Hand-over after the visit to the training operator

They run robotics courses in their own labs and repair the fleet in their own workshop. They want a mecanum robot car with a six-servo arm and gripper, running ROS, to teach lidar mapping, navigation and grasping by camera. Volume is 500 cars a year. Aim for a build cost of about €900, bought electronics included.

**Size and floor**
- Dry indoor labs with flat floors and ramps up to 1 in 10.
- With the arm in its driving position: at most 420 mm long and 250 mm wide, passing under a 700 mm shelf.
- At most 5 kg, so one student can lift it.

**Driving and sensing**
- At least 1.2 m/s.
- 1.5 hours per charge at a mean 30 W.
- Course walls are only 150 mm high. The lidar must see them over at least 220 degrees round the front.
- The depth camera's lenses must sit at least 500 mm above the floor, with a steady picture when the car brakes.

**Arm**
- Carries 150 g at full reach.
- Reaches an item 200 mm ahead of the car's front edge and about 200 mm above the floor.
- Grips anything from a playing card to a 60 mm box.

**What it must take**
- Jetson Nano computer: 100 x 80 mm, holes 86 x 58 mm.
- Their depth camera: 165 mm wide, about 300 g, 1/4-20 tripod thread.
- Their chargers: 12.6 V, for 11.1 V lithium packs.
- A PS2-type gamepad receiver.
- Their USB microphone ring for voice commands, 78 mm across.

**Safety and upkeep**
- One hand switch must cut power to every wheel motor and servo while the computer keeps running.
- Students will stall things and bump into things. The workshop must be able to change a motor, servo, wheel or single roller with hand tools, from a small stock of spares.

Processes and suppliers are open.

---

**What the brief asks in numbers**

- Ramp: at the 5 kg limit with payload, slope plus an assumed 0.05 rolling resistance takes 5.15 × 9.81 × 0.15 = 7.6 N.
- Arm: the payload sits 0.35 m from the shoulder when stretched, so 0.15 × 9.81 × 0.35 = 0.52 N m. The arm itself adds about 1.07 N m by estimate, 1.59 in all.
- Energy: 30 W × 1.5 h = 45 Wh.

**Getting everything between the wheels**

1. *Two decks, 85 mm apart.* On one deck, lidar (77), arm bearing with its ring (104), computer (100), microphone ring over the boards (84) and mast foot (14) make 379 mm in a row. The camera lead's loop adds 25, and four 5 mm gaps then break the 420 mm limit. Turning the computer saves 20 mm, but its USB plugs then need that length. Beside the boards it would leave 149 − 80 − 56 = 13 mm between the wheels for the plugs of both. So lidar, computer and servo regulator go on the lower deck; arm, boards and mast go on the upper one.

2. *Lidar at the nose, under the upper deck.* On the mast it would see all round, but over the 150 mm walls. Here its window lies 103 to 119 mm above the floor. The front posts limit its free view to about 252 degrees.

3. *Wheels of 75 mm, each on its own motor.* At 365 rpm a 60 mm wheel gives 1.15 m/s, too slow. A 100 mm wheel leaves 4 × 0.1 / 0.05 = 8.0 N at rated torque, hardly more than the ramp asks. At 75 mm it is 1.43 m/s and 10.7 N. Opposite motors stand back to back with 4 mm between them, which sets the car's width at 225 mm. All four are fixed rigidly; on flat floors a rocking axle isn't worth its cost.

4. *Ten rollers per wheel, held between bent tabs.* Each turns on a steel tube clamped by an M2 screw, so one worn roller comes out alone.

**An arm that doesn't hang on servo shafts**

5. *A 70 x 90 x 10 ball bearing carries the base joint.* Mounted on the servo's horn alone, the arm would put its 1.59 N m of tilt into the servo's small output bearing. A turned ring clamps the outer race with four screws at 200 N each: 800 N × 43 mm / 2 = 17 N m before the race lifts, against 4.4 at shoulder stall. The base servo's horn floats 0.5 mm on its spline, so it only turns the arm.

6. *U-brackets held at both cheeks.* One cheek is on the horn, the other on a 3 x 8 x 4 flanged bearing. If one 24 x 1.9 mm cheek takes the whole 4.4 N m, the section through its holes sees 4400 / 125 = 35 MPa, low for 5052-H32. The web is weaker: twisted alone by that moment it would see 3 × 4400 / (24 × 1.9²) = 152 MPa of shear, too much. Its screws to the second sheet stand only 7 mm from the middle, so that sheet's share has to be worked out, or the bracket made 2.5 mm thick (88 MPa), before a stall is tested. The stretched arm's 1.59 N m gives 55 MPa at most. Three identical U-brackets and three identical cradles make up most of the arm, which keeps spares few.

7. *Bent sheet, not moulded brackets.* At 500 cars a year and €900, a mould for each bracket can't pay. Laser-cut 1.9 mm sheet needs at most a simple drilling jig.

8. *Strong servos only where needed.* All share one standard case.

| Joint | Needs, N m | Rated / stall, N m |
|---|---|---|
| Shoulder | 1.59 | 1.6 / 4.4 |
| Elbow | 0.89 | 1.05 / 2.9 |
| Gripper | 0.54 holding | 0.7 / 2.0 |

The other joints take the gripper's grade, which saves money.

9. *Geared parallelogram gripper with soft fingers.* Plain pivoting jaws would meet a 60 mm box at an angle; here the fingers stay almost parallel. Holding current gives 0.54 / 2 / 0.033 = 8 N a finger, and at friction 0.5 the pair holds 8 N against the payload's 1.5. The TPU fingers toe in 2.5 degrees, so the tips meet first and pinch a card.

**A camera half a metre up**

10. *Two stainless rods, 7.94 mm thick and 50 mm apart.* Together they give about 4.6 N/mm fore and aft. Roughly 0.45 kg at the top, braked at 3 m/s², moves 0.3 mm if the deck holds the rods' feet rigid. With 6 mm rods it would be nearly 0.9 mm. The camera's tripod thread takes a thumb screw through the milled head.

**Power, stop and leads**

11. *An 11.1 V, 5.1 Ah pack under the lower deck* holds 56.6 Wh and charges in place.

12. *Two 30 A rocker switches.* The main one feeds everything. The red one cuts wheel motors and servos, up to 21.5 A with all stalled, and leaves computer and controller on. The servo board has a resettable fuse and a monitored shunt for each servo, because students will stall them.

13. *Arm leads in one 7.5 mm wrap*, tied to forearm, turntable and deck, so the ties and not the plugs hold the wrap. A loop on the upper deck gives slack for the base's half turn.

**Making**

- Decks, wheel plates, brackets, cradles, holder plates: 5052-H32, laser cut and bent where needed. Holes close to bends are drilled afterwards, bearing seats reamed.
- Motor brackets: steel, laser cut, bent, painted.
- Cranks, links, mast foot: 6061-T6, laser cut; pivot holes and rod seats reamed.
- Wheel hubs, clamp ring, turntable hub: turned, with the fits in one chucking.
- Gripper posts and bush: turned brass. Deck posts: sawn brass, tapped. Mast rods: sawn stainless, tapped. Roller sleeves: brass tube, faced and parted. Axle tubes: sawn stainless.
- Mast head: milled, for its blind sockets and step.
- Rollers, finger pads: moulded rubber. Fingers: injection-moulded TPU, parted in the middle plane. These shapes justify moulds.
- Circuit boards: FR4, etched and reflowed. Battery pad: die-cut foam.
- Bought: gearmotors, servos, horns, bearings, battery, computer, lidar, cameras, microphone ring, regulator, switches, fasteners.

**Assembly**

1. Build the wheels; tighten the outer plate's screws last, once the roller tubes have set its angle.
2. Fit brackets, lidar, regulator, computer, posts, motors, wheels and battery to the lower deck.
3. On the upper deck fit the servo board, bearing, clamp ring, hub and horn. Slide in the base servo and tighten its plate last, where the spline has put it.
4. Add switches, boards and mast rods, screw this deck to its posts, then fit the mast head and depth camera.
5. Build the arm outward, centring each servo before its horn goes on; then gripper, leads and ties.

For service, a wheel comes off with two set screws, and the upper deck lifts once four screws and the leads between the decks are undone.

**Check against the brief**

| Target | Verdict |
|---|---|
| 420 x 250 mm, under 700 mm | Met: about 366 x 225 mm; 598 mm high with the camera tilted |
| 5 kg | Estimated 4.0 to 4.6 kg; to be weighed |
| 1.2 m/s; 1 in 10 ramp | Ramp met by calculation: 10.7 N against 7.6. Speed missed near empty: 1.43 × 10 / 12 = 1.19 m/s at the 10 V cut-off; the 12 V motors need a faster gear, then a test |
| 1.5 h at 30 W | Met for a new pack: 56.6 / 30 = 1.9 h; replace it below 45 Wh |
| Lidar 220 degrees, 150 mm walls | Met: 252 degrees, window top at 119 mm |
| Lenses at 500 mm, steady picture | Height met: 563 mm at full tilt; deck flex to be worked out, then sway tested |
| 150 g at full reach | To be tested: an estimated 1.59 N m against the shoulder's rated 1.6 leaves no margin, so a lighter arm or stronger servo is needed |
| 200 mm ahead of the front edge | Met: about 260 mm, 217 mm above the floor; lower when bent |
| Card to 60 mm | Opening met, 71 mm at the tips; card grip to be tested and the toe-in set by it |
| Given computer, camera, chargers, gamepad, microphones | Met: 86 x 58 holes, 1/4-20 screw, nine-pin socket, 78 mm ring. The chargers' plug has to be asked for: the pack takes 5.5 x 2.5 mm |
| One switch cuts all drives | Met: the red one breaks their feed, 21.5 A of its 30 |
| Hand-tool repair | Met: screws hold all four; spares are one motor, three servos, two wheels, one roller. Finger pads are bonded |
| Bumps | Open: the lidar stands 0.5 mm ahead of both decks, so it needs a bumper below its window; the base servo behind it leaves only 2 mm to move back |
| €900 | Not costed yet, due before release; served by bent sheet, repeated brackets and graded servos |

**Still open**

- The servos have no brakes, so the arm sinks after a stop. Ask the operator whether that will do; if not, shoulder and elbow need springs or brakes.
- The gripper hangs on the roll servo's horn alone. Its load in a bump has to be worked out.
- With the base turned fully right, the lead loop stands about 25 mm outside the left wheels. Near the turntable's tie the wrap bends tighter than three diameters. Both need a guide, which isn't in the model yet.
- The computer's supply falls to an estimated 4.77 V at peak load, against a limit of 4.75; this needs measuring and probably a slightly higher supply voltage, as the lead itself loses only about 0.04 V.
- The base clamp depends on its screws getting only 0.12 N m, tightened crosswise, so the workshop needs a torque driver.

design.py (build123d, millimetres) builds the pieces and their assembly, and ends with product, the parts list, where each made piece names the folder of its shop programs. Its other words: bodies: what moves as one, the first standing still; joins: how the copies of a body hold; joints: a tree, each at 0 in the pose drawn; stops: copies that meet at the end of a range; loops: pins that close a linkage; couples: gears, screws, belts and cables; rolls: how it runs on the floor; cables: drawn only; order: each copy with the way it comes from, and how far; show: about six seconds of the product at work; along: threaded on before the wire is fixed; yearly: how many are made in a year; spec: the ratings, loads, sizes and flows of such a product; drives: what moves each axis; tools: tool points with their payload. Part 1 of 4:

FILE: design.py
"""Mecanum ROS car with a six-servo arm. X is forward, Y left, Z up."""

from collections import defaultdict
from math import acos, cos, degrees, hypot, pi, radians, sin, tan

from build123d import *


# Sheet and holes
# Every bend's inside radius is its sheet's thickness.
SHEET = 1.9  # the stock nearest to 2 mm
BOARD = 1.6
CLEAR = {2.5: 2.9, 3: 3.4, 4: 4.5}
PITCH = {2.5: 0.45, 3: 0.5, 4: 0.7}
CORNER = 2
LEAD_IN, FINE_LEAD_IN = 0.4, 0.3
CLINCH_HOLE = 4.2  # for M2.5 and M3 clinch nuts

# Decks
DECK_Z, POST_L, POST_D = 71.5, 85, 6.35
LOWER_TOP = DECK_Z + SHEET
UPPER_Z = LOWER_TOP + POST_L
UPPER_TOP = UPPER_Z + SHEET
NOSE, CHEEK, WAIST, HIP, TAIL, HEEL, NOTCH_X = (138.5, 45), (111, 74.5), (76, 74.5), (51, 93.5), (-136, 76), (-144, 55), -134
WAIST_R, FLANK_DIP = 27, (-70, 74.5)  # the flank leaves the rear wheels' teeth 2 mm
DECK_CHAMFER = 0.3  # on both faces, round the rim and all that stays open to a hand or a lead
SEAM_X, SEAM, SEAM_SCREWS = 41.5, (0.48, 0.3), [(45, 9), (26, 14)]
POSTS = [(-126, 69), (34, 85)]
POST_THREAD = 8
LOWER_PORTS, PORT_D = [(-111, -64), (-111, 64), (-29, -66)], 12
HARNESS_AT = (-31, 64)  # a slot like the upper deck's, which passes motor and battery leads with their plugs on
DECK_TIES, DECK_TIE_SPAN, MOTOR_LEAD_D = [((56, 30), 0), ((47, 58), 90), ((-56, 38), 0)], 8, 3  # centre and angle
REGULATOR_TIE, LOOM_TIES = ((-30, 49), 90), [((-21, 62), 120), ((-31, 54), 135)]  # on the lower and on the upper deck
LOWER_SLOTS = [((11, 42), 26, 6, 90), ((-113, 39), 18, 8, 90)]  # centre, length, width, angle
LOWER_SPARE = [(-131, 47), (-53, 48), (103, 62), (131, 26)]
POWER_SLOT, LEAD_SLOT = UPPER_SLOTS = [((-107, 39), 16, 7, 90), ((-65, 42), 28, 12, 0)]
GROMMET_WALL, GROMMET_LIP = 0.9, 1.2
UPPER_SPARE = [(-112, 64), (-45, 40), (-88, 40)]

# Wheels
WHEEL_R, WHEELBASE, TRACK = 37.5, 170, 186
ROLLERS, ROLLER_SLANT = 10, 45
ROLLER_D, ROLLER_END_D, ROLLER_L = 11.5, 8.7, 27.5
ROLLER_ORBIT = WHEEL_R - ROLLER_D / 2
SLEEVE_D, SLEEVE_BORE, SLEEVE_L = 5, 3.7, 28
AXLE_TUBE_D, AXLE_TUBE_BORE = 3.5, 2.3
TAB_SPAN, TAB_R, TAB_TIP, TAB_ROOT, TAB_SLIT, TOOTH_LAND = 28.8, 3.8, (2.3, 3.4), (24, 35.8), 1.6, 3
WHEEL_SHEET, AXLE_HOLE = 1.52, 2.2
HUB_D, HUB_W, HUB_NECK_D, HUB_NECK_L, HUB_PCD = 30, 30, 12, 15, 24
HUB_RECESS = (10, 4)
HUB_FLANGE, HUB_WAIST_D = 6, 14
DOWEL, DOWEL_AT, DOWEL_SEAT, DOWEL_HOLE = (2, 6), (-HUB_PCD / 2, 0), 1.99, 2.2  # lets each plate on in one position only
SET_SCREWS = (3.5, 9.5)  # measured from the neck's end
WHEELS = {"front right": (1, -1, 293), "rear right": (-1, -1, 82), "front left": (1, 1, 92), "rear left": (-1, 1, 108)}  # end, side, turn

# 37 mm gearmotor: M3 on a 31 mm circle, 6 mm D-shaft 7 mm off centre
GEARBOX_D, GEARBOX_L, CAN_D, CAN_L, CAP_D, CAP_L = 37, 22, 33, 21, 34, 11
GEARBOX_SEAM = 18
MOTOR_PCD, SHAFT_OFFSET, BOSS_D, BOSS_L = 31, 7, 12, 6
SHAFT_D, SHAFT_L, SHAFT_FLAT = 6, 21, 2.5
MOTOR_SCREWS = (0, 60, 120, 180)
BRACKET_Y, BRACKET_W, BRACKET_FOOT, BRACKET_DROP, BRACKET_DRILL = 58, 40, 34.5, 6, 3.2
BRACKET_HOLES = [(x, y) for x in (-14.5, 14.5) for y in (8, 30)]  # along the car, and in from the outer face
MOTOR_Y = BRACKET_Y - SHEET
HUB_BORE_L = MOTOR_Y + SHAFT_L - (TRACK - HUB_W) / 2 + HUB_NECK_L  # the bore's floor stops on the shaft's end, 0.9 short of the gearbox's boss

# Battery
BATTERY, BATTERY_Y, BATTERY_GAP = (92, 116, 19), -8, 4.5
HOLDER_Y, HOLDER_W, HOLDER_PLAY, HOLDER_END, HOLDER_HOLES = -10, 44, 0.5, 61, (112, 28)
HOLDER_TAB_X, HOLDER_TAB = 33, (12, 8)
OUTLET, CHARGE_X, CHARGE_JACK = (10.2, 2, 5.2), 17, (5.7, 2.5, 9.5)  # XT30 outlet and 5.5 x 2.5 charging socket in the left end
FOAM, FOAM_R = (44, 60, 6.35), 4

# Computer (Jetson Nano: holes 86 x 58), lidar and servo regulator
COMPUTER, COMPUTER_AT, COMPUTER_LIFT, COMPUTER_MODULE = (100, 80), (-8, -11), 12, (69.5, 45)
COMPUTER_HOLES = [(x, y) for x in (-40, 46) for y in (-29, 29)]
COMPUTER_PORTS, USB_LEVELS = [("Display socket", -25), ("USB socket", -7), ("USB socket", 10), ("Network socket", 27)], (4.6, 13)
SINK, SINK_AT, SINK_SLOTS, SINK_PITCH, FAN_HOLES = (59, 40, 17), (0, 17, 7.5), 6, 4.5, (32, 32)
SINK_HOLES, SINK_BASE = (52, 33), 3
POWER_JACK, HEADER_X = (-44.5, -41, 6.5), 43  # mouth of the 5.5 x 2.1 barrel jack; 40-pin header
LIDAR_X, LIDAR_D, LIDAR_H, LIDAR_LIFT, LIDAR_HOLES = 100.5, 77, 38, 8, (42, 39)
LIDAR_SEAMS = (7, 22)
ANTENNA, ANTENNA_TURNS, ANTENNA_LEAD_D = (35, 10, 0.4), (90, 180), 1.13  # Wi-Fi films on the lidar's plastic shell, square to each other and clear of both decks
REGULATOR, REGULATOR_AT, REGULATOR_HOLES = (52, 22, 14), (15, 62), 44

# Switches, distribution block and servo board, on and under the upper deck
MAIN_SWITCH_AT, DRIVE_SWITCH_AT, SWITCH_HOLE = (-92.5, 60.5), (-58.5, 60.5), (30, 11)
SWITCH_BEZEL, SWITCH_DEPTH, SWITCH_TAB, SWITCH_TAB_X = (33, 14, 2), 17, (0.8, 6.3, 9), 5
BLOCK, BLOCK_AT, BLOCK_FLANGE, BLOCK_HOLES = (39, 26, 21), (-67.5, 4), (12, 44, 2), 36
BLOCK_POLES, BLOCK_ENTRIES, BLOCK_ENTRY = {"live": -13, "drive": 0, "return": 13}, (6, 16), (4.4, 4)  # four entries to a pole
SERVO_BOARD, SERVO_BOARD_AT, SERVO_BOARD_POST = (62, 42), (-10, 56), 8  # it hangs with its parts downward
SERVO_BOARD_HOLES = [(x, y) for x in (-27.5, 27.5) for y in (-11, 8)]
SERVO_SOCKETS, SERVO_INLET, SERVO_LINK = [(9.6 * (k - 2.5), 16.3) for k in range(6)], (-11, -16.5), (12, -17.2)
SERVO_FUSES = (1.5, 2.6, 2.6, 1.5, 1.5, 1.5)  # amperes held, from base to gripper
SERVO_AMPS = (0.9, 1.8, 1.3, 0.9, 0.9, 0.9)  # at rated torque

# Board stack
STACK_X, STACK_BOARD, STACK_HOLES, BOARD_HOLE = -67.5, (56, 65), (49, 58), 2.7
STACK_POSTS = (10, 12, 15, 30)
RING_D, RING_BORE, MIC_D, MIC_BORE, MIC_PCD, MIC_LIFT = 84, 62, 78, 57, 70, 6
MIC_SOCKET, MIC_SOCKET_R, MIC_SOCKET_TURN = (4.5, 8, 3.4), 34, 140
DISPLAY, DISPLAY_AT, DISPLAY_LIFT = (27, 27), (7, 18), 10
DRIVER_SOCKETS = {"motor A": (-13.2, 32), "motor B": (2.2, 32), "5 V": (15.2, 32), "inlet": (-21, 15.7), "link": (-27.5, -5.3)}  # mouths
PEG_AT, PEG_D = (DRIVER_SOCKETS["5 V"][0], 27.75), 3  # of the Micro-Fit socket
INLET_POLES = {"motors": -3.5, "return": 0, "logic": 3.5}  # MR30 plug
CONTROL_SOCKETS = {"link 1": (-24.5, -12.55), "link 2": (-24.5, 12.55), "servo link": (-17.5, 12.55), "serial": (24.5, 6), "gamepad": (24.5, -8)}
RECEIVER_SOCKET = (4.5, -6)
RECEIVER_AT, RECEIVER_BOARD, RECEIVER_HOLES = (-107.5, -43), (17, 50), [(3.5, -20.5), (3.5, 20.5)]
RECEIVER, RECEIVER_OFFSET = (8, 42, 17), (-4.5, -3)
RECEIVER_PITCH, RECEIVER_GROUP_PITCH = 4, 13  # PS2 gamepad socket: three groups of three pins

# Mast and depth camera
MAST_X, MAST_SPAN, ROD_D, ROD_L, ROD_SEAT, ROD_THREAD = -121.5, 50, 7.94, 375, 8, 10  # 5/16 inch rod for 8 mm
FOOT, FOOT_HOLES = (14, 66, 7.94), 20
HEAD_R = 4
HEAD, HEAD_BACK, HEAD_STEP, HEAD_LOW, HEAD_SOCKET = (40, 64, 12), 7, 5.5, 7, 4
TRIPOD_X, TRIPOD_D, TRIPOD_HOLE = 11, 6.35, 6.8  # 1/4-20 tripod screw
CAMERA, CAMERA_FRONT, CAMERA_FOOT, CAMERA_NECK = (40, 165, 29), 14.5, (33, 50, 7), (20, 34, 2)
CAMERA_PAD, CAMERA_PADS, CAMERA_BOSS_D = (7, 1.5), (22, 38), 12
KNUCKLE_D, CAMERA_TILT = 5, 35  # the foot's friction hinge, along the neck's front edge
CAMERA_LENSES, LENS_D = (-39.5, 10, 34), 13.5

# Standard servo: origin on the horn's face, Z along the output, X toward the long end; 25-tooth spline
SERVO_L, SERVO_W, SERVO_MID = 40, 20, 10
SERVO_BOTTOM, SERVO_TOP, SERVO_BOSS, SERVO_BOSS_D = -46, -9.8, -6.5, 13
LUG_Z, LUG_T, LUG_L, LUG_SPAN = -20, 2.5, 54, (49, 10)
LUG_RIB, CASE_SCREWS, CASE_SCREW_D = (1.2, 2.5), (34, 14), 3.4
LUG_HOLES = [(SERVO_MID + i * LUG_SPAN[0] / 2, j * LUG_SPAN[1] / 2) for i in (-1, 1) for j in (-1, 1)]
SERVO_WINDOW = (SERVO_L + 0.6, SERVO_W + 1)
SPLINE_TEETH, SPLINE_D, SPLINE_ROOT, SPLINE_L = 25, 5.9, 5.4, 3.5
HORN_D, HORN_T, HORN_HUB_D, HORN_H, HORN_WEB, HORN_PCD = 20, 3, 9, 6, 2, 14
HORN_HOLES = [(HORN_PCD / 2 * c, HORN_PCD / 2 * s) for c, s in ((1, 0), (0, 1), (-1, 0), (0, -1))]
HORN_EYE = 6.5

# Base joint: bearing 6814
BASE_X, BEARING, RACES = 50, (70, 90, 10), (76.5, 83.5)
CLAMP_D, CLAMP_BORE, CLAMP_POST = 104, 84, 20
CLAMP_PCD = 95.5
CLAMP_SEAT, CLAMP_SEAT_L = BEARING[1] + 0.03, 1.8
DISC_D, DISC_PCD, DISC_TURN = 80, 63, 30
COLLAR_D, COLLAR_T, TURN_HUB_L, TURN_HUB_BORE, TURN_HUB_PLAY = 76, 1.5, 9.8, 55, 0.02
TURN_HUB_WEB, PILOT_BOSS_D, PILOT_D, PILOT_L = 1.5, 26, HORN_D + 0.08, 2  # the horn is centred in the hub
SPLINE_FLOAT, FLOAT_HOLE = 0.5, 4.8  # the base servo finds its own height on the spline, and its own centre on its plate's studs
WIDE_WASHER, FLANGE_NUT = (3.2, 9, 0.8), (8, 1, 4)  # DIN 9021 and DIN 6923, which span those holes from both sides
BASE_SERVO_Z = -SHEET - WIDE_WASHER[2]  # from the deck's top
PILOT_Z = SPLINE_FLOAT + BASE_SERVO_Z - BEARING[2]  # the pilot's floor, from the hub's collar
LOOM_TAB_AT, LOOM_TAB_W, LOOM_TAB_H, LOOM_TAB_SLIT, LOOM_SLANT = (-18, -31), 12, 11, 2, 40  # anchors the wrap on the turntable

# Arm brackets
U_W, U_SPAN, U_REACH, U_HOLES = 24, 56, 52.5, (20, 37)
HORN_Y = U_SPAN / 2 - SHEET
IDLER_SEAT = 7.99  # a light press, which leaves the 8 mm bearing its play; the flange takes the side load
IDLER, IDLER_FLANGE, IDLER_RACES = (3, 8, 4), (9.5, 0.9), (4.8, 6.6)  # bearing F693
IDLER_POST = 3  # the inner ring is screwed to a self-clinching standoff
IDLER_Y = IDLER[2] - IDLER_FLANGE[1] - U_SPAN / 2  # its inner face
CRADLE_H, CRADLE_L, ROLL_BACK, BACK_W, BACK_RISE = 14.3, 59, -50.5, 44, 12
CRADLE_BACK = IDLER_Y - HORN_Y + IDLER_POST - SHEET
CRADLE_ROWS, CRADLE_SPARE_ROW = (-40.5, -29), -31
CRADLE_HOLES = [(SERVO_MID + x, z) for x in (-7, 7) for z in CRADLE_ROWS]
ANGLE_Y, ANGLE_START = (-20, 12), -3
UPPER_ARM, FOREARM, ROLL_X = 2 * U_REACH, 97.5, 45
ROLL_Z = 2 * CRADLE_H
SHOULDER_Z = UPPER_TOP + BEARING[2] + COLLAR_T + SHEET + CRADLE_H
UPPER_ARM_LEAN, FOREARM_LEAN, WRIST_LEAN = -12.5, 12.5, 121  # forward from upright
HAND_ROLL = -3
SWING, WRIST_MIDDLE = 90, 70  # a servo turns 90 degrees each way; the wrist's horn goes on bent forward
TIE, TIE_HEAD, WRAP_D, WRAP_RISE, USB_D = (2.5, 1), (4.5, 3.5), 7.5, 8, 3
WRAP_Y = -(U_SPAN + WRAP_D) / 2
LEAD_D, TAB_RISE = 2, 3  # a servo's lead; the wrap from the tab's hole
DECK_LOOP = [(-28, -14), (-23, 10), (-3, 28), (24, 42), (36, 58), (32, 77), (15, 86), (-3, 80), (-13, 68)]  # slack for the base's half turn, round the outside of the clamp ring
MAST_TIES, MAST_LEAD_TURN = (50, 355), 135

# Wrist camera
STALK_W, STALK_FOOT, STALK_HOLES, STALK_L, STALK_BENDS = 22, 6, 11, (13, 17), (12, 84)
SHELF, SHELF_HOLES, SHELF_PORT, EYE = (43, 13), (30, 6.5), 5, (44, 13, 34)

# Gripper: X forward from the roll horn's face
MODULE, TEETH, BACKLASH, PRESSURE_ANGLE = 1.5, 17, 0.18, 20
CRANK_X, CRANK_Y, CRANK_L, CRANK_T, CRANK_TIP_R, CRANK_NECK = 24.5, MODULE * TEETH / 2, 33, 3.04, 4.5, 6.5
CRANK_OPEN, CRANK_RANGE = 42, (-11.5, 75)  # outward from straight ahead
TOE_IN = 2.5  # the tips meet first and bend 2.7 mm each until the pads lie flat, so that they pinch paper
LINK_OFFSET, LINK_W, LINK_EYE_R = (-11, 16.5), 5, 4
PIVOT_D, PIVOT_PLAY, PIVOT_POST_D, PIVOT_BORE, JOURNAL_L, JOURNAL_EASE, PILLAR_L = 4, 0.04, 6, 2.6, 4.05, 0.1, 7.4
BUSH_D, BUSH_L, BUSH_SEAT, BUSH_PRESS = 8, 6, 6, 0.03  # lengthens the idle crank's bearing
IDLE_JOURNAL_D = PIVOT_D - PIVOT_PLAY - BUSH_PRESS  # keeps its play in the bush, whose bore closes as it is pressed in
WASHER = (4.3, 9, 0.8)
FINGER_H, FINGER_TIP_H = 17, 13
CRANK_Z = FINGER_H / 2 - 0.1 - WASHER[2] - CRANK_T
WASHER_Z = CRANK_Z + CRANK_T + 0.05
GRIP_SPACER = 8
LUG_PILLAR_D, LUG_SLEEVE_D, LUG_NIP, GRIP_BOLT_HOLE = 5.5, 3.8, 0.04, 2.7  # a sleeve goes through each lug, so that the bolt clamps metal on metal
LUG_PILLAR = (GRIP_SPACER + LUG_NIP, LUG_T - LUG_NIP, LUG_PILLAR_D, LUG_SLEEVE_D)
GRIP_BASE_Z = CRANK_Z + LUG_Z
GRIP_PLATE_Z = GRIP_BASE_Z + LUG_T + GRIP_SPACER
GRIP_BASE_FRONT, GRIP_BASE_W, GRIP_FLANGE_W = 39, 60, 22
GRIP_PLATE = [(8.5, 34.5), (24, 34.5), (35, 31)]
HOLDER_OUTLINE = [(-4, -4), (16.5, -4), (16.5, 15.5), (-16.5, 22.5), (-14.5, 12)]
HOLDER_WINDOW = [(-4.5, 14.5), (6.5, 12.5), (6.5, 3.5)]
FINGER_ROOT, FINGER_BLOCK, FINGER_END, FINGER_FACE, FINGER_BACK = 5, 17, 65, -3.5, (17.5, 1)
FINGER_HOLES, FINGER_SKIN, FINGER_RIB, FINGER_DRAFT = [(11, 1), (11, 11)], 1.5, 1.3, 0.7
FINGER_RIBS, RIB_SLANT, FINGER_BOSS = (26, 35.5, 44.5, 52.5), 2, 5
PAD_T, PAD_WALL, PAD_CAP, PAD_END, PAD_STRETCH = 2.5, 1.2, 55, 67.5, 0.1
DIMPLE, DIMPLE_PITCH, DIMPLE_DEPTH = 1.8, 4.4, 0.3

BOTTOM, TOP = (Align.CENTER, Align.CENTER, Align.MIN), (Align.CENTER, Align.CENTER, Align.MAX)
ON_EDGE = (Align.CENTER, Align.MIN)
CUT = Mode.SUBTRACT


def both_sides(spots):
    return [(x, side * y) for x, y in spots for side in (-1, 1)]


def grid(span, centre=(0, 0)):
    return [(centre[0] + i * span[0] / 2, centre[1] + j * span[1] / 2) for i in (-1, 1) for j in (-1, 1)]


def polar(radius, angle):
    return radius * cos(radians(angle)), radius * sin(radians(angle))


def ring_of(pcd, count, start=0, centre=(0, 0)):
    return [(centre[0] + x, centre[1] + y) for x, y in (polar(pcd / 2, start + k * 360 / count) for k in range(count))]


def fold(edge, out, up, width, angle=90, t=SHEET):
    """The bend that carries a sheet on from the middle of an edge toward up, and the inside face of the flange after it (Y leads away from the bend)."""
    edge, out, up = Vector(edge), Vector(out), Vector(up)
    along = out.cross(up)
    axis = Axis(edge + up * t, along)
    section = Face(Wire.make_polygon([edge + along * (s * width / 2) - up * d for s, d in ((-1, 0), (1, 0), (1, t), (-1, t))]))
    normal = up * cos(radians(angle)) - out * sin(radians(angle))
    return Solid.revolve(section, angle, axis), Plane(edge + (up - normal) * t, along, normal)


def tapped(d, depth):
    """The room of a blind tapped hole that goes down from the origin: thread, tap drill and its point."""
    core, drilled = d - PITCH[d], depth + 3 * PITCH[d]
    with BuildPart() as room:
        with BuildSketch(Plane.XZ):
            Polygon((0, 0), (0, -drilled - 0.3 * core), (core / 2, -drilled), (core / 2, -depth), (d / 2, -depth), (d / 2, 0), align=None)
        revolve(axis=Axis.Z)
    return room.part


BRACKET_SPOTS = both_sides([(end * WHEELBASE / 2 + x, BRACKET_Y - y) for end in (-1, 1) for x, y in BRACKET_HOLES])
COMPUTER_SPOTS = [(COMPUTER_AT[0] + x, COMPUTER_AT[1] + y) for x, y in COMPUTER_HOLES]
LIDAR_SPOTS = grid(LIDAR_HOLES, (LIDAR_X, 0))
HOLDER_SPOTS = grid(HOLDER_HOLES, (0, HOLDER_Y))
REGULATOR_SPOTS = [(REGULATOR_AT[0] + i * REGULATOR_HOLES / 2, REGULATOR_AT[1]) for i in (-1, 1)]
STACK_SPOTS = grid(STACK_HOLES, (STACK_X, 0))
RECEIVER_SPOTS = [(RECEIVER_AT[0] + x, RECEIVER_AT[1] + y) for x, y in RECEIVER_HOLES]
ROD_SPOTS, FOOT_SPOTS = both_sides([(MAST_X, MAST_SPAN / 2)]), both_sides([(MAST_X, FOOT_HOLES / 2)])
CLAMP_SPOTS = ring_of(CLAMP_PCD, 4)
DISC_SPOTS = ring_of(DISC_PCD, 4, DISC_TURN)
MIC_SPOTS = ring_of(MIC_PCD, 3, 90)
CRADLE_SPOTS = [(x, z + HORN_Y) for x, z in CRADLE_HOLES]  # along the link and across the arm
ROLL_HOLES = [(y, x - ROLL_X) for x, y in CRADLE_SPOTS]
GRIP_LUG_SPOTS = [(CRANK_X + y, x - CRANK_Y) for x, y in LUG_HOLES]
DECK_TIE_SPOTS, LOOM_TIE_SPOTS = ([spot for centre, angle in ties for spot in ring_of(DECK_TIE_SPAN, 2, angle, centre)] for ties in ([*DECK_TIES, REGULATOR_TIE], LOOM_TIES))
BLOCK_SPOTS = ring_of(BLOCK_HOLES, 2, 90, BLOCK_AT)
SERVO_BOARD_SPOTS = [(SERVO_BOARD_AT[0] - x, SERVO_BOARD_AT[1] + y) for x, y in SERVO_BOARD_HOLES]
FINGER_SPOTS = [tuple(Vector(spot).rotate(Axis.Z, -TOE_IN))[:2] for spot in FINGER_HOLES]
LINK_SPOTS = both_sides([(CRANK_X + LINK_OFFSET[0], CRANK_Y + LINK_OFFSET[1])])


# ---------------------------------------------------------------- chassis

def deck_outline():
    with BuildSketch() as outline:
        with BuildLine():
            Polyline((NOSE[0], 0), NOSE, CHEEK, WAIST)
            RadiusArc(WAIST, HIP, WAIST_R)
            Line(HIP, (POSTS[1][0], HIP[1]))
            ThreePointArc((POSTS[1][0], HIP[1]), FLANK_DIP, TAIL)
            Line(TAIL, HEEL)
            ThreePointArc(HEEL, (NOTCH_X, 0), (HEEL[0], -HEEL[1]))
            mirror([e for e in edges() if e.center().Y > 1], Plane.XZ)
        make_face()
        fillet([v for v in vertices() if abs(v.Y) > 1 and abs(v.X - POSTS[1][0]) > 1 and abs(v.X - WAIST[0]) > 1], CORNER)
    return outline.sketch


def deck_plate(spare_holes, slots, ports, edge):
    """The outline with the openings that no screw fills, chamfered by edge on both faces."""
    with BuildPart() as plate:
        extrude(deck_outline(), SHEET)
        with BuildSketch():
            with Locations(both_sides(spare_holes)):
                Circle(CLEAR[3] / 2)
            for centre, length, width, angle in slots:
                with Locations(both_sides([centre])):
                    SlotOverall(length, width, rotation=angle)
            for centre in ports:
                with Locations(centre):
                    Circle(PORT_D / 2)
        extrude(amount=SHEET, mode=CUT)
        if edge:
            chamfer(faces().filter_by(Plane.XY).edges(), edge)
    return plate.part


def lower_plate(edge=0):
    return deck_plate(LOWER_SPARE, LOWER_SLOTS, LOWER_PORTS, edge)


def upper_plate(edge=0):
    return deck_plate(UPPER_SPARE, UPPER_SLOTS, [], edge)


def lower_deck_blank(edge=0):
    plate = lower_plate(edge)
    with BuildPart() as deck:
        add(plate)
        with BuildSketch():
            with Locations(both_sides(POSTS) + BRACKET_SPOTS + LIDAR_SPOTS + REGULATOR_SPOTS + DECK_TIE_SPOTS):
                Circle(CLEAR[3] / 2)
            with Locations(COMPUTER_SPOTS):
                Circle(CLEAR[2.5] / 2)
            with Locations(HOLDER_SPOTS):
                Circle(CLINCH_HOLE / 2)
            with Locations(HARNESS_AT):
                SlotOverall(*LEAD_SLOT[1:3])
        extrude(amount=SHEET, mode=CUT)
    return deck.part


def make_lower_deck():
    blank = lower_deck_blank(DECK_CHAMFER)
    with BuildPart() as deck:
        add(blank)
        with Locations((SEAM_X, 0, SHEET)):
            Box(SEAM[0], 2 * HIP[1], SEAM[1], align=TOP, mode=CUT)
        with Locations(both_sides(SEAM_SCREWS)):
            Hole(3 / 2)
    return deck.part


def upper_deck_blank(edge=0):
    plate = upper_plate(edge)
    with BuildPart() as deck:
        add(plate)
        with BuildSketch():
            with Locations(both_sides(POSTS) + FOOT_SPOTS + BLOCK_SPOTS + LOOM_TIE_SPOTS + ring_of(CLAMP_PCD, 4, centre=(BASE_X, 0))):
                Circle(CLEAR[3] / 2)
            with Locations(STACK_SPOTS + RECEIVER_SPOTS):
                Circle(CLEAR[2.5] / 2)
            with Locations(SERVO_BOARD_SPOTS):
                Circle(CLINCH_HOLE / 2)
            with Locations(ROD_SPOTS):
                Circle(CLEAR[4] / 2)
            with Locations((BASE_X, 0)):
                Circle(CLAMP_BORE / 2)
            with Locations(MAIN_SWITCH_AT, DRIVE_SWITCH_AT):
                Rectangle(*SWITCH_HOLE)
        extrude(amount=SHEET, mode=CUT)
    return deck.part


def make_upper_deck():
    return upper_deck_blank(DECK_CHAMFER)


def tapped_rod(d, length, thread, depth):
    hole = tapped(thread, depth)
    with BuildPart() as rod:
        Cylinder(d / 2, length, align=BOTTOM)
        chamfer(edges().filter_by(GeomType.CIRCLE), LEAD_IN)
        with Locations(Pos(0, 0, length), Rot(180, 0, 0)):
            add(hole, mode=CUT)
    return rod.part


def make_deck_post():
    return tapped_rod(POST_D, POST_L, 3, POST_THREAD)


def make_motor_bracket():
    """Origin under the deck, on the outer face; Y runs inward."""
    bend, wall = fold((0, 2 * SHEET, -SHEET), (0, -1, 0), (0, 0, -1), BRACKET_W)
    shaft = DECK_Z - WHEEL_R - 2 * SHEET
    with BuildPart() as bracket:
        with BuildSketch():
            with Locations((0, 2 * SHEET)):
                Rectangle(BRACKET_W, BRACKET_FOOT - 2 * SHEET, align=ON_EDGE)
            fillet(vertices().group_by(Axis.Y)[-1], CORNER)
            with Locations(BRACKET_HOLES):
                Circle(BRACKET_DRILL / 2, mode=CUT)
        extrude(amount=-SHEET)
        add(bend)
        with BuildSketch(wall):
            Rectangle(BRACKET_W, shaft + BRACKET_DROP, align=ON_EDGE)
            fillet(vertices().group_by(Axis.Y)[-1], 12)
            with Locations((0, shaft + BOSS_D / 2)):  # the gearbox's boss slides in from below
                SlotCenterToCenter(BOSS_D, BOSS_D + 0.2, rotation=90, mode=CUT)
            with Locations([(x, shaft - SHAFT_OFFSET - y) for x, y in (polar(MOTOR_PCD / 2, a) for a in MOTOR_SCREWS)]):
                Circle(CLEAR[3] / 2, mode=CUT)
        extrude(amount=-SHEET)
    return bracket.part


def make_battery_holder():
    """A hat section round the battery; origin under the deck."""
    inside, depth = BATTERY[0] / 2 + HOLDER_PLAY, BATTERY[2] + BATTERY_GAP
    middle, reach = BATTERY_Y - HOLDER_Y, BATTERY[1] / 2 + HOLDER_PLAY - SHEET
    with BuildPart() as holder:
        with BuildSketch(Plane.XY.offset(-depth)):
            Rectangle(2 * (inside - SHEET), HOLDER_W)
            with Locations((HOLDER_TAB_X, middle)):
                Rectangle(HOLDER_TAB[0], 2 * reach)
        extrude(amount=-SHEET)
        for side in (-1, 1):
            low, wall = fold((side * (inside - SHEET), 0, -depth), (side, 0, 0), (0, 0, 1), HOLDER_W)
            high, ear = fold((side * (inside + SHEET), 0, -2 * SHEET), (0, 0, 1), (side, 0, 0), HOLDER_W)
            end, tab = fold((HOLDER_TAB_X, middle + side * reach, -depth), (0, side, 0), (0, 0, 1), HOLDER_TAB[0])
            add([low, high, end])
            with BuildSketch(tab):
                Rectangle(*HOLDER_TAB, align=ON_EDGE)
                fillet(vertices().group_by(Axis.Y)[-1], CORNER)
            with BuildSketch(wall):
                Rectangle(HOLDER_W, depth - 3 * SHEET, align=ON_EDGE)
            with BuildSketch(ear):
                Rectangle(HOLDER_W, HOLDER_END - inside - 2 * SHEET, align=ON_EDGE)
                fillet(vertices().group_by(Axis.Y)[-1], CORNER)
                with Locations([(i * HOLDER_HOLES[1] / 2, HOLDER_HOLES[0] / 2 - inside - 2 * SHEET) for i in (-1, 1)]):
                    Circle(CLEAR[3] / 2, mode=CUT)
            extrude(amount=-SHEET)
    return holder.part


def make_battery_pad():
    with BuildPart() as pad:
        with BuildSketch():
            RectangleRounded(*FOAM[:2], FOAM_R)
        extrude(amount=FOAM[2])
    return pad.part


# ---------------------------------------------------------------- wheels

def make_wheel_hub():
    """Origin at the wheel's centre, Z outward. The bore takes a 6 mm D-shaft."""
    end = -HUB_W / 2 - HUB_NECK_L
    with BuildPart() as hub:
        Cylinder(HUB_D / 2, HUB_W)
        with Locations((0, 0, end)):
            Cylinder(HUB_NECK_D / 2, HUB_NECK_L + HUB_W + WHEEL_SHEET, align=BOTTOM)
        rims = edges().filter_by(GeomType.CIRCLE)
        chamfer([e for e in rims if e.radius > HUB_NECK_D / 2 + 1 or abs(e.center().Z) > HUB_W / 2 + 1], LEAD_IN)
        with BuildSketch(Plane.XZ):
            Polygon((0, end), (SHAFT_D / 2 + LEAD_IN, end), (SHAFT_D / 2, end + LEAD_IN), (SHAFT_D / 2, end + HUB_BORE_L), (0, end + HUB_BORE_L), align=None)
        revolve(axis=Axis.Z, mode=CUT)
        with BuildSketch():
            Circle(HUB_D / 2)
            Circle(HUB_WAIST_D / 2, mode=CUT)
        extrude(amount=HUB_W / 2 - HUB_FLANGE, both=True, mode=CUT)
        with Locations(ring_of(HUB_PCD, 3)):
            Hole(3 / 2)
        with Locations(DOWEL_AT):
            Hole(DOWEL_SEAT / 2)
        with Locations((0, 0, HUB_W / 2 + WHEEL_SHEET)):
            Hole(HUB_RECESS[0] / 2, HUB_RECESS[1])
        with Locations([Pos(0, 0, end + z) * Rot(0, -90, 0) for z in SET_SCREWS]):
            Cylinder(3 / 2, HUB_NECK_D, align=BOTTOM, mode=CUT)
    return hub.part


def make_right_wheel_plate():
    """Inside face on Z = 0; each tab stands square to its roller."""
    slant, (inner, outer) = radians(ROLLER_SLANT), TAB_ROOT
    setback = WHEEL_SHEET * tan(slant / 2)
    root = (TAB_SPAN / 2 - HUB_W / 2 * cos(slant)) / sin(slant) - setback
    eye = (HUB_W / 2 - TAB_SPAN / 2 * cos(slant)) / sin(slant) - setback
    bend, face = fold(((inner + outer) / 2, root, 0), (0, 1, 0), (0, 0, -1), outer - inner, ROLLER_SLANT, WHEEL_SHEET)
    half, centre = (outer - inner) / 2, Vector((inner + outer) / 2 - ROLLER_ORBIT, eye)
    with BuildPart() as tab:
        add(bend)
        with BuildSketch(face):
            Polygon((-half, 0), (half, 0), (centre.X + TAB_TIP[1], eye + TAB_R + 1), (centre.X - TAB_TIP[0], eye + TAB_R), align=None)
            fillet(vertices().sort_by(Axis.Y)[-2:], TAB_R - 1)
            with Locations(centre):
                Circle(AXLE_HOLE / 2, mode=CUT)
        extrude(amount=-WHEEL_SHEET)
    with BuildPart() as plate:
        with BuildSketch():
            with BuildLine():
                for k in range(ROLLERS):
                    def at(x, y, tooth=k):
                        return Vector(x, y).rotate(Axis.Z, tooth * 360 / ROLLERS)
                    Polyline(at(inner - TAB_SLIT, root, k - 1), at(outer, root - TOOTH_LAND), at(outer, root), at(inner, root))
                    ThreePointArc(at(inner, root), at(inner - TAB_SLIT / 2, root - TAB_SLIT / 2), at(inner - TAB_SLIT, root))
            make_face()
            Circle(HUB_NECK_D / 2 + 0.1, mode=CUT)
            with Locations(ring_of(HUB_PCD, 3)):
                Circle(CLEAR[3] / 2, mode=CUT)
            with Locations(DOWEL_AT):
                Circle(DOWEL_HOLE / 2, mode=CUT)
        extrude(amount=WHEEL_SHEET)
        with PolarLocations(0, ROLLERS):
            add(tab.part)
    return plate.part


def make_left_wheel_plate():
    right = make_right_wheel_plate()
    with BuildPart() as plate:
        mirror(right, Plane.XZ)
    return plate.part


def make_roller():
    """The barrel's arc keeps the wheel's outline round."""
    with BuildPart() as roller:
        with BuildSketch(Plane.XZ):
            with BuildLine():
                Polyline((ROLLER_END_D / 2, ROLLER_L / 2), (SLEEVE_D / 2, ROLLER_L / 2), (SLEEVE_D / 2, -ROLLER_L / 2), (ROLLER_END_D / 2, -ROLLER_L / 2))
                ThreePointArc((ROLLER_END_D / 2, -ROLLER_L / 2), (ROLLER_D / 2, 0), (ROLLER_END_D / 2, ROLLER_L / 2))
            make_face()
        revolve(axis=Axis.Z)
    return roller.part


def make_roller_sleeve():
    with BuildPart() as sleeve:
        Cylinder(SLEEVE_D / 2, SLEEVE_L)
        Hole(SLEEVE_BORE / 2)
    return sleeve.part


def make_axle_tube():
    """The screw clamps it between the tabs, and the roller's sleeve turns on it."""
    with BuildPart() as axle:
        Cylinder(AXLE_TUBE_D / 2, TAB_SPAN)
        Hole(AXLE_TUBE_BORE / 2)
    return axle.part


# ---------------------------------------------------------------- boards and mast

def bare_board(size, holes):
    with BuildPart() as board:
        with BuildSketch():
            RectangleRounded(*size, CORNER)
            with Locations(holes):
                Circle(BOARD_HOLE / 2, mode=CUT)
        extrude(amount=BOARD)
    return board.part


def make_driver_board():
    blank = bare_board(STACK_BOARD, grid(STACK_HOLES))
    with BuildPart() as board:
        add(blank)
        with Locations(PEG_AT):
            Hole(PEG_D / 2)
    return board.part


def make_control_board():
    return bare_board(STACK_BOARD, grid(STACK_HOLES))


def make_servo_board():
    return bare_board(SERVO_BOARD, SERVO_BOARD_HOLES)


def make_receiver_board():
    return bare_board(RECEIVER_BOARD, RECEIVER_HOLES)


def make_ring_carrier():
    with BuildPart() as ring:
        with BuildSketch():
            Circle(RING_D / 2)
            Circle(RING_BORE / 2, mode=CUT)
            with Locations(grid(STACK_HOLES) + MIC_SPOTS):
                Circle(CLEAR[2.5] / 2, mode=CUT)
        extrude(amount=SHEET)
    return ring.part


def make_mast_rod():
    return tapped_rod(ROD_D, ROD_L, 4, ROD_THREAD)


def make_mast_foot():
    with BuildPart() as foot:
        with BuildSketch():
            RectangleRounded(*FOOT[:2], 3)
        extrude(amount=FOOT[2])
        with Locations(both_sides([(0, FOOT_HOLES / 2)])):
            Hole(3 / 2)
        with Locations([(0, side * MAST_SPAN / 2, FOOT[2]) for side in (-1, 1)]):
            CounterSinkHole(ROD_SEAT / 2, ROD_SEAT / 2 + LEAD_IN, counter_sink_angle=90)
    return foot.part


def make_mast_head():
    """Origin on the underside, between the rods."""
    with BuildPart() as head:
        with BuildSketch():
            with Locations((HEAD[0] / 2 - HEAD_BACK, 0)):
                RectangleRounded(*HEAD[:2], HEAD_R)
        extrude(amount=HEAD[2])
        with Locations((HEAD_STEP, 0, HEAD_LOW)):
            Box(HEAD[0], 2 * HEAD[1], HEAD[2], align=(Align.MAX, Align.CENTER, Align.MIN), mode=CUT)
        with Locations([Pos(0, side * MAST_SPAN / 2) * Rot(180, 0, 0) for side in (-1, 1)]):
            CounterSinkHole(ROD_SEAT / 2, ROD_SEAT / 2 + LEAD_IN, HEAD_SOCKET, 90)
            Hole(CLEAR[4] / 2)
        with Locations((TRIPOD_X, 0)):
            Hole(TRIPOD_HOLE / 2)
    return head.part


# ---------------------------------------------------------------- base joint

def disc(d, bore, holes, hole_d=CLEAR[3]):
    with BuildPart() as plate:
        with BuildSketch():
            Circle(d / 2)
            if bore:
                Circle(bore / 2, mode=CUT)
            with Locations(holes):
                Circle(hole_d / 2, mode=CUT)
        extrude(amount=SHEET)
    return plate.part


def make_clamp_ring():
    """Origin on the shoulder of its seat, which takes the outer ring of a 6814 bearing."""
    with BuildPart() as ring:
        Cylinder(CLAMP_D / 2, SHEET, align=BOTTOM)
        Cone(CLAMP_D / 2 - CLAMP_SEAT_L, CLAMP_D / 2, CLAMP_SEAT_L, align=TOP)
        Hole(CLAMP_BORE / 2)
        Cylinder(CLAMP_SEAT / 2, CLAMP_SEAT_L, align=TOP, mode=CUT)
        chamfer(edges().group_by(Axis.Z)[0].sort_by(SortBy.RADIUS)[0], FINE_LEAD_IN)
        with Locations(CLAMP_SPOTS):
            Hole(CLEAR[3] / 2)
    return ring.part


def make_retaining_ring():
    return disc(COLLAR_D, TURN_HUB_BORE - 2, DISC_SPOTS)


def make_turntable():
    """A tab is bent up from its rim for the wrap's tie."""
    blank, root = disc(DISC_D, 0, DISC_SPOTS + CRADLE_SPOTS), (LOOM_TAB_AT[0], LOOM_TAB_AT[1] + SHEET)
    bend, tab = fold((*root, SHEET), (0, -1, 0), (0, 0, 1), LOOM_TAB_W)
    with BuildPart() as table:
        add(blank)
        with BuildSketch():
            with Locations((root[0] + LOOM_TAB_W / 2 + LOOM_TAB_SLIT, root[1])):
                Rectangle(DISC_D, DISC_D, align=Align.MAX)
            with Locations((root[0] + (LOOM_TAB_W + LOOM_TAB_SLIT) / 2, root[1])):
                SlotCenterToCenter(SHEET, LOOM_TAB_SLIT, rotation=90)
        extrude(amount=SHEET, mode=CUT)
        add(bend)
        with BuildSketch(tab):
            Rectangle(LOOM_TAB_W, LOOM_TAB_H - SHEET, align=ON_EDGE)
            with Locations((0, LOOM_TAB_H - SHEET)):
                Circle(LOOM_TAB_W / 2)
                Circle(CLEAR[3] / 2, mode=CUT)
        extrude(amount=-SHEET)
    return table.part


def make_servo_plate():
    """In the base servo's own frame."""
    blank = disc(CLAMP_D, 0, CLAMP_SPOTS, FLOAT_HOLE)
    with BuildPart() as plate:
        add(blank)
        with BuildSketch():
            with Locations((SERVO_MID, 0)):
                Rectangle(*SERVO_WINDOW)
            with Locations(LUG_HOLES):
                Circle(CLINCH_HOLE / 2)
            with Locations((SERVO_MID - SERVO_L / 2, 0)):  # lets the lead's grommet through
                RectangleRounded(4.6, 4, 0.8)
        extrude(amount=SHEET, mode=CUT)
    return plate.part


def make_turntable_hub():
    """Origin under the collar, which bears on the inner race. The pilot under its web takes a 20 mm disc horn."""
    with BuildPart() as hub:
        Cylinder(COLLAR_D / 2, COLLAR_T, align=BOTTOM)
        Cylinder((BEARING[0] - TURN_HUB_PLAY) / 2, TURN_HUB_L, align=TOP)
        chamfer(edges().filter_by(GeomType.CIRCLE).sort_by(Axis.Z)[0], LEAD_IN)
        Cylinder(PILOT_BOSS_D / 2, PILOT_L - PILOT_Z, align=TOP)
        with Locations((0, 0, COLLAR_T)):
            Hole(TURN_HUB_BORE / 2, COLLAR_T + TURN_HUB_L - TURN_HUB_WEB)
        with Locations((0, 0, PILOT_Z)):
            Cylinder(PILOT_D / 2, PILOT_L, align=TOP, mode=CUT)
        chamfer(edges().group_by(Axis.Z)[0].sort_by(SortBy.RADIUS)[0], LEAD_IN)
        Hole(HORN_EYE / 2)
        with Locations(HORN_HOLES):
            Hole(CLEAR[3] / 2)
        with Locations(DISC_SPOTS):
            Hole(3 / 2)
    return hub.part


# ---------------------------------------------------------------- arm

def make_u_bracket():
    """Origin on the pivot between the cheeks; X points to the web, Y along the pivot."""
    flat, pivot = HORN_Y - SHEET, U_REACH - 2 * SHEET
    with BuildPart() as bracket:
        with BuildSketch(Plane.YZ.offset(U_REACH - SHEET)):
            Rectangle(2 * flat, U_W)
            Circle(HORN_EYE / 2, mode=CUT)
            with Locations(HORN_HOLES):
                Circle(CLEAR[3] / 2, mode=CUT)
        extrude(amount=SHEET)
        for side in (-1, 1):
            bend, cheek = fold((U_REACH - SHEET, side * flat, 0), (0, side, 0), (-1, 0, 0), U_W)
            add(bend)
            with BuildSketch(cheek):
                Rectangle(U_W, pivot, align=ON_EDGE)
                with Locations((0, pivot)):
                    Circle(U_W / 2)
                    Circle(IDLER_SEAT / 2, mode=CUT)
                with Locations([(x, pivot + y) for x, y in HORN_HOLES] + [(0, pivot - x) for x in U_HOLES]):
                    Circle(3.2 / 2, mode=CUT)
            extrude(amount=-SHEET)
        chamfer([e for e in edges().filter_by(GeomType.CIRCLE) if e.is_closed and e.radius > HORN_EYE / 2 + 0.1 and abs(e.arc_center.Y) > HORN_Y + 1], FINE_LEAD_IN)
    return bracket.part

def cradle(back_z, floor_holes, floor_hole_d, back_holes):
    """Floor, back and two ears round a servo, in the servo's frame."""
    floor, rear, front = SHEET - CRADLE_H, back_z + 2 * SHEET, LUG_Z - 2 * SHEET
    axis, ear_w = -floor - SHEET, (CRADLE_L - SERVO_WINDOW[0]) / 2
    with BuildPart() as part:
        with BuildSketch(Plane.XZ.offset(-floor)):
            with Locations((SERVO_MID, rear)):
                Rectangle(CRADLE_L, front - rear, align=ON_EDGE)
            fillet(vertices().group_by(Axis.Y)[0], CORNER)
            with Locations(floor_holes):
                Circle(floor_hole_d / 2, mode=CUT)
            with Locations([(x, z) for x, _ in LUG_HOLES[::2] for z in (CRADLE_ROWS[0], CRADLE_SPARE_ROW) if min(hypot(x - a, z - b) for a, b in floor_holes) > 6]):
                Circle(CLEAR[3] / 2, mode=CUT)
        extrude(amount=SHEET)
        bend, back = fold((SERVO_MID, floor, rear), (0, 0, -1), (0, 1, 0), BACK_W)
        add(bend)
        with BuildSketch(back):
            Rectangle(BACK_W, axis + BACK_RISE, align=ON_EDGE)
            fillet(vertices().group_by(Axis.Y)[-1], CORNER)
            for (x, y), d in back_holes:
                with Locations((x - SERVO_MID, axis + y)):
                    Circle(d / 2, mode=CUT)
        extrude(amount=-SHEET)
        for side in (-1, 1):
            middle = (CRADLE_L - ear_w) / 2
            bend, ear = fold((SERVO_MID + side * middle, floor, front), (0, 0, 1), (0, 1, 0), ear_w)
            add(bend)
            with BuildSketch(ear):
                Rectangle(ear_w, axis + SERVO_W / 2, align=ON_EDGE)
                fillet(vertices().group_by(Axis.Y)[-1], CORNER)
                with Locations([(side * (middle - LUG_SPAN[0] / 2), axis + j * LUG_SPAN[1] / 2) for j in (-1, 1)]):
                    Circle(CLINCH_HOLE / 2, mode=CUT)
            extrude(amount=-SHEET)
    return part.part


def make_servo_cradle():
    """Either of the two large holes in the back takes the idler's standoff."""
    pivots = [((x, 0), CLINCH_HOLE) for x in (0, 2 * SERVO_MID)]
    spare = [((SERVO_MID + side * (SERVO_MID + x), y), 2.5) for side in (-1, 1) for x, y in HORN_HOLES[:2]]
    return cradle(CRADLE_BACK, CRADLE_HOLES, CLEAR[3], pivots + spare)


def make_roll_cradle():
    """Lies crosswise on the wrist's cradle; its floor takes clinch nuts and its back carries the camera."""
    stalk = [((side * STALK_HOLES / 2, 0), CLEAR[3]) for side in (-1, 1)]
    spare = [((2 * SERVO_MID + x, y), 2.5) for x, y in HORN_HOLES[:2]]
    return cradle(ROLL_BACK, ROLL_HOLES, CLINCH_HOLE, stalk + spare)


def make_forearm_angle():
    """Joins the elbow's cradle to the forearm's U-bracket; in the forearm's frame."""
    width, middle, end = ANGLE_Y[1] - ANGLE_Y[0], sum(ANGLE_Y) / 2, FOREARM - U_REACH - 2 * SHEET
    bend, foot = fold((end, middle, CRADLE_H), (1, 0, 0), (0, 0, -1), width)
    with BuildPart() as angle:
        with BuildSketch(Plane.XY.offset(CRADLE_H)):
            with Locations((ANGLE_START, middle)):
                Rectangle(end - ANGLE_START, width, align=(Align.MIN, Align.CENTER))
            fillet(vertices().group_by(Axis.X)[0], CORNER)
            with Locations(CRADLE_SPOTS):
                Circle(CLEAR[3] / 2, mode=CUT)
        extrude(amount=SHEET)
        add(bend)
        with BuildSketch(foot):
            Rectangle(width, CRADLE_H - SHEET + U_W / 2, align=ON_EDGE)
            fillet(vertices().group_by(Axis.Y)[-1], CORNER)
            with Locations([(x - middle, CRADLE_H - SHEET + y) for x, y in HORN_HOLES]):
                Circle(CLEAR[3] / 2, mode=CUT)
        extrude(amount=-SHEET)
    return angle.part


def stalk_folds():
    knee, neck = fold((0, STALK_L[0], -SHEET), (0, 1, 0), (0, 0, -1), STALK_W, STALK_BENDS[0])
    return knee, neck, *fold(neck.origin + neck.y_dir * STALK_L[1], neck.y_dir, neck.z_dir, STALK_W, STALK_BENDS[1])


def make_camera_bracket():
    """Origin between its two screws, on the roll cradle's back."""
    knee, neck, bend, shelf = stalk_folds()
    with BuildPart() as bracket:
        with BuildSketch():
            with Locations((0, -STALK_FOOT)):
                Rectangle(STALK_W, STALK_FOOT + STALK_L[0], align=ON_EDGE)
            fillet(vertices().group_by(Axis.Y)[0], CORNER)
            with Locations([(side * STALK_HOLES / 2, 0) for side in (-1, 1)]):
                Circle(CLEAR[3] / 2, mode=CUT)
        extrude(amount=-SHEET)
        add([knee, bend])
        with BuildSketch(neck):
            Rectangle(STALK_W, STALK_L[1], align=ON_EDGE)
        with BuildSketch(shelf):
            Rectangle(STALK_W, SHELF[1], align=ON_EDGE)
            with Locations((0, SHELF[1])):
                RectangleRounded(SHELF[0], SHELF[1] - 1.5, CORNER, align=(Align.CENTER, Align.MAX))
            with Locations([(side * SHELF_HOLES[0] / 2, SHELF_HOLES[1]) for side in (-1, 1)]):
                Circle(CLEAR[3] / 2, mode=CUT)
            with Locations((0, SHELF[1])):  # the camera's lead slides in from behind
                SlotCenterToCenter(2 * (SHELF[1] - SHELF_HOLES[1]), SHELF_PORT, rotation=90, mode=CUT)
        extrude(amount=-SHEET)
    return bracket.part


# ---------------------------------------------------------------- gripper

def make_gripper_base():
    """Its flange sits on the roll horn and the gripper's servo hangs in its window; in the hand's frame."""
    bend, flange = fold((2 * SHEET, 0, GRIP_BASE_Z), (-1, 0, 0), (0, 0, 1), GRIP_FLANGE_W)
    axis, middle = -GRIP_BASE_Z - SHEET, SERVO_MID - CRANK_Y
    with BuildPart() as base:
        with BuildSketch(Plane.XY.offset(GRIP_BASE_Z)):
            shoulder = CRANK_X - SERVO_W / 2 - 4
            Polygon((2 * SHEET, -GRIP_FLANGE_W / 2), (shoulder, middle - GRIP_BASE_W / 2), (GRIP_BASE_FRONT, middle - GRIP_BASE_W / 2),
                    (GRIP_BASE_FRONT, middle + GRIP_BASE_W / 2), (shoulder, middle + GRIP_BASE_W / 2), (2 * SHEET, GRIP_FLANGE_W / 2), align=None)
            fillet(vertices().filter_by_position(Axis.X, shoulder - 1, GRIP_BASE_FRONT + 1), 2 * CORNER)
            with Locations((CRANK_X, middle)):
                Rectangle(*SERVO_WINDOW[::-1], mode=CUT)
            with Locations((CRANK_X, middle - SERVO_L / 2)):  # lets the lead's grommet through
                RectangleRounded(4, 4.6, 0.8, mode=CUT)
            with Locations(GRIP_LUG_SPOTS):
                Circle(GRIP_BOLT_HOLE / 2, mode=CUT)
        extrude(amount=-SHEET)
        add(bend)
        with BuildSketch(flange):
            Rectangle(GRIP_FLANGE_W, axis, align=ON_EDGE)
            with Locations((0, axis)):
                Circle(GRIP_FLANGE_W / 2)
                Circle(HORN_EYE / 2, mode=CUT)
                with Locations(HORN_HOLES):
                    Circle(CLEAR[3] / 2, mode=CUT)
        extrude(amount=-SHEET)
    return base.part


def make_pivot_plate():
    with BuildPart() as plate:
        with BuildSketch():
            Polygon(*[(x, -y) for x, y in GRIP_PLATE], *GRIP_PLATE[::-1], align=None)
            fillet(vertices(), 2 * CORNER)
            with Locations((CRANK_X, -CRANK_Y)):
                Circle(SERVO_BOSS_D / 2 + 0.2, mode=CUT)
            with Locations(GRIP_LUG_SPOTS):
                Circle(GRIP_BOLT_HOLE / 2, mode=CUT)
            with Locations(LINK_SPOTS):
                Circle(CLINCH_HOLE / 2, mode=CUT)
            with Locations((CRANK_X, CRANK_Y)):
                Circle(2.5 / 2, mode=CUT)
        extrude(amount=SHEET)
    return plate.part


def tooth_gap(angle):
    """Tip, middle and foot of one involute flank, the root, and the same up the other flank."""
    pitch_r = MODULE * TEETH / 2
    base_r = pitch_r * cos(radians(PRESSURE_ANGLE))

    def half(r):
        roll = acos(base_r / r)
        return degrees(pi / 2 / TEETH + BACKLASH / 2 / pitch_r + tan(roll) - roll - tan(radians(PRESSURE_ANGLE)) + radians(PRESSURE_ANGLE))

    flank = (pitch_r + MODULE, pitch_r + MODULE / 6, base_r)
    return [polar(r, angle - half(r)) for r in flank] + [polar(pitch_r - 1.2 * MODULE, angle)] + [polar(r, angle + half(r)) for r in flank[::-1]]


DRIVE_GAPS = [90 + (k + 0.5) * 360 / TEETH for k in range(-2, 5)]
IDLE_GAPS = [90 + k * 360 / TEETH for k in range(-2, 6)]


def crank(gaps, holes):
    """An arm along X on a toothed sector."""
    tip_r, hub_r = MODULE * (TEETH / 2 + 1), MODULE * (TEETH / 2 - 1.5)
    with BuildPart() as part:
        with BuildSketch():
            Circle(hub_r)
            Polygon((0, -CRANK_NECK), (CRANK_L, -CRANK_TIP_R + 1), (CRANK_L, CRANK_TIP_R - 1), (0, CRANK_NECK), align=None)
            fillet([v for v in vertices() if 0 < v.X < hub_r and abs(v.Y) > 1], 6)
            with Locations((CRANK_L, 0)):
                Circle(CRANK_TIP_R)
            with BuildLine():
                first, last = gaps[0], gaps[-1]
                ThreePointArc(polar(tip_r, first), polar(tip_r, (first + last) / 2), polar(tip_r, last))
                Polyline(polar(tip_r, last), polar(hub_r - 1, last + 12), (0, 0), polar(hub_r - 1, first - 12), polar(tip_r, first))
            make_face()
            for angle in gaps:
                p = tooth_gap(angle)
                with BuildLine():
                    for k in (0, 2, 4):
                        ThreePointArc(*p[k:k + 3])
                    Polyline(p[6], polar(tip_r + 1, angle), p[0])
                make_face(mode=CUT)
            for spot, d in [((CRANK_L, 0), PIVOT_D), *holes]:
                with Locations(spot):
                    Circle(d / 2, mode=CUT)
        extrude(amount=CRANK_T)
    return part.part


DRIVE_CRANK_HOLES = [((0, 0), HORN_EYE)] + [(spot, 3.2) for spot in HORN_HOLES]
IDLE_CRANK_HOLES = [((0, 0), BUSH_SEAT)]


def make_drive_crank():
    return crank(DRIVE_GAPS, DRIVE_CRANK_HOLES)


def make_idle_crank():
    return crank(IDLE_GAPS, IDLE_CRANK_HOLES)


def make_gripper_link():
    with BuildPart() as link:
        with BuildSketch():
            Rectangle(CRANK_L, LINK_W, align=(Align.MIN, Align.CENTER))
            with Locations((0, 0), (CRANK_L, 0)):
                Circle(LINK_EYE_R)
            fillet([v for v in vertices() if abs(abs(v.Y) - LINK_W / 2) < 0.01], CORNER)
            with Locations((0, 0), (CRANK_L, 0)):
                Circle(PIVOT_D / 2, mode=CUT)
        extrude(amount=CRANK_T)
    return link.part


def pivot(length, journal_l=JOURNAL_L, post_d=PIVOT_POST_D, journal_d=PIVOT_D - PIVOT_PLAY):
    """A post that a screw clamps, with a journal a little longer than the link and washer on it; a slim lead-in leaves the end its bearing face."""
    journal, end = journal_d / 2, length + journal_l
    with BuildPart() as post:
        with BuildSketch(Plane.XZ):
            Polygon((0, 0), (post_d / 2, 0), (post_d / 2, length), (journal, length), (journal, end - LEAD_IN), (journal - JOURNAL_EASE, end), (0, end), align=None)
        revolve(axis=Axis.Z)
        Hole(PIVOT_BORE / 2)
    return post.part


def make_pivot_post():
    return pivot(FINGER_H - JOURNAL_L)


def make_pivot_pillar():
    return pivot(PILLAR_L)


def make_idle_pillar():
    return pivot(PILLAR_L - BUSH_L, JOURNAL_L + BUSH_L, journal_d=IDLE_JOURNAL_D)


def make_lug_pillar():
    """Its sleeve stands on the gripper's base, and its shoulder nips the servo's 4 mm lug hole."""
    return pivot(*LUG_PILLAR)


def make_crank_bush():
    """Origin on the shoulder; the spigot is pressed into the idle crank."""
    with BuildPart() as bush:
        Cylinder(BUSH_D / 2, BUSH_L, align=TOP)
        Cylinder((BUSH_SEAT + BUSH_PRESS) / 2, CRANK_T, align=BOTTOM)
        chamfer(edges().filter_by(GeomType.CIRCLE).sort_by(Axis.Z)[-1], FINE_LEAD_IN)
        Hole(PIVOT_D / 2)
    return bush.part


def make_holder_plate():
    """Origin on the crank's pin; Y points away from the other finger."""
    with BuildPart() as plate:
        with BuildSketch():
            Polygon(*HOLDER_OUTLINE, align=None)
            fillet(vertices(), 3)
            with BuildSketch(mode=CUT):
                Polygon(*HOLDER_WINDOW[::-1], align=None)
                fillet(vertices(), 1)
            with Locations((0, 0), LINK_OFFSET, *FINGER_SPOTS):
                Circle(2.7 / 2, mode=CUT)
        extrude(amount=SHEET)
    return plate.part


def finger_back(x):
    return FINGER_BACK[0] + (FINGER_BACK[1] - FINGER_BACK[0]) * (x - FINGER_ROOT) / (FINGER_END - FINGER_ROOT)


def finger_height(x):
    return FINGER_H + (FINGER_TIP_H - FINGER_H) * (x - FINGER_BLOCK) / (FINGER_END - FINGER_BLOCK)


def make_finger():
    """Two skins and cross ribs in TPU of 95 Shore A, so that it curls round what it presses; parted on Z = 0."""
    walls = [(FINGER_BLOCK, 0)] + [(x, RIB_SLANT) for x in FINGER_RIBS] + [(FINGER_END - 2 * FINGER_SKIN, 0)]
    with BuildPart() as finger:
        with BuildSketch():
            Polygon((FINGER_ROOT, FINGER_FACE), (FINGER_END, FINGER_FACE), (FINGER_END, FINGER_BACK[1]), (FINGER_ROOT, FINGER_BACK[0]), align=None)
        extrude(amount=FINGER_H / 2, taper=FINGER_DRAFT)
        with BuildSketch():
            for (a, lean_a), (b, lean_b) in zip(walls, walls[1:]):
                a, b = a + FINGER_RIB / 2, b - FINGER_RIB / 2
                Polygon((a, FINGER_FACE + FINGER_SKIN), (b, FINGER_FACE + FINGER_SKIN), (b + lean_b, finger_back(b + lean_b) - FINGER_SKIN),
                        (a + lean_a, finger_back(a + lean_a) - FINGER_SKIN), align=None)
            a, b = FINGER_ROOT + FINGER_SKIN, FINGER_BLOCK - FINGER_RIB / 2  # the root is cored out round two bosses on a web
            Polygon((a, FINGER_FACE + FINGER_SKIN), (b, FINGER_FACE + FINGER_SKIN), (b, finger_back(b) - FINGER_SKIN), (a, finger_back(a) - FINGER_SKIN), align=None)
            with Locations(FINGER_HOLES):
                Circle(FINGER_BOSS / 2, mode=CUT)
                Rectangle(FINGER_RIB, FINGER_BACK[0], mode=CUT)
        extrude(amount=FINGER_H / 2, taper=-FINGER_DRAFT, mode=CUT)
        with BuildSketch(Plane.XZ):
            Polygon((FINGER_BLOCK, FINGER_H / 2), (FINGER_END, FINGER_TIP_H / 2), (FINGER_END, FINGER_H / 2), align=None)
        extrude(amount=2 * FINGER_BACK[0], both=True, mode=CUT)
        mirror(about=Plane.XY)
        with Locations(FINGER_HOLES):
            Hole(2.7 / 2)
    return finger.part


def finger_tip(start, end, grow, face):
    """The finger's envelope between two stations, grown all round but for its face."""
    with BuildPart() as tip:
        for x in (start, end):
            with BuildSketch(Plane.YZ.offset(x)):
                with Locations((face, 0)):
                    Rectangle(finger_back(x) + grow - face, finger_height(x) + 2 * grow, align=(Align.MIN, Align.CENTER))
        loft()
    return tip.part
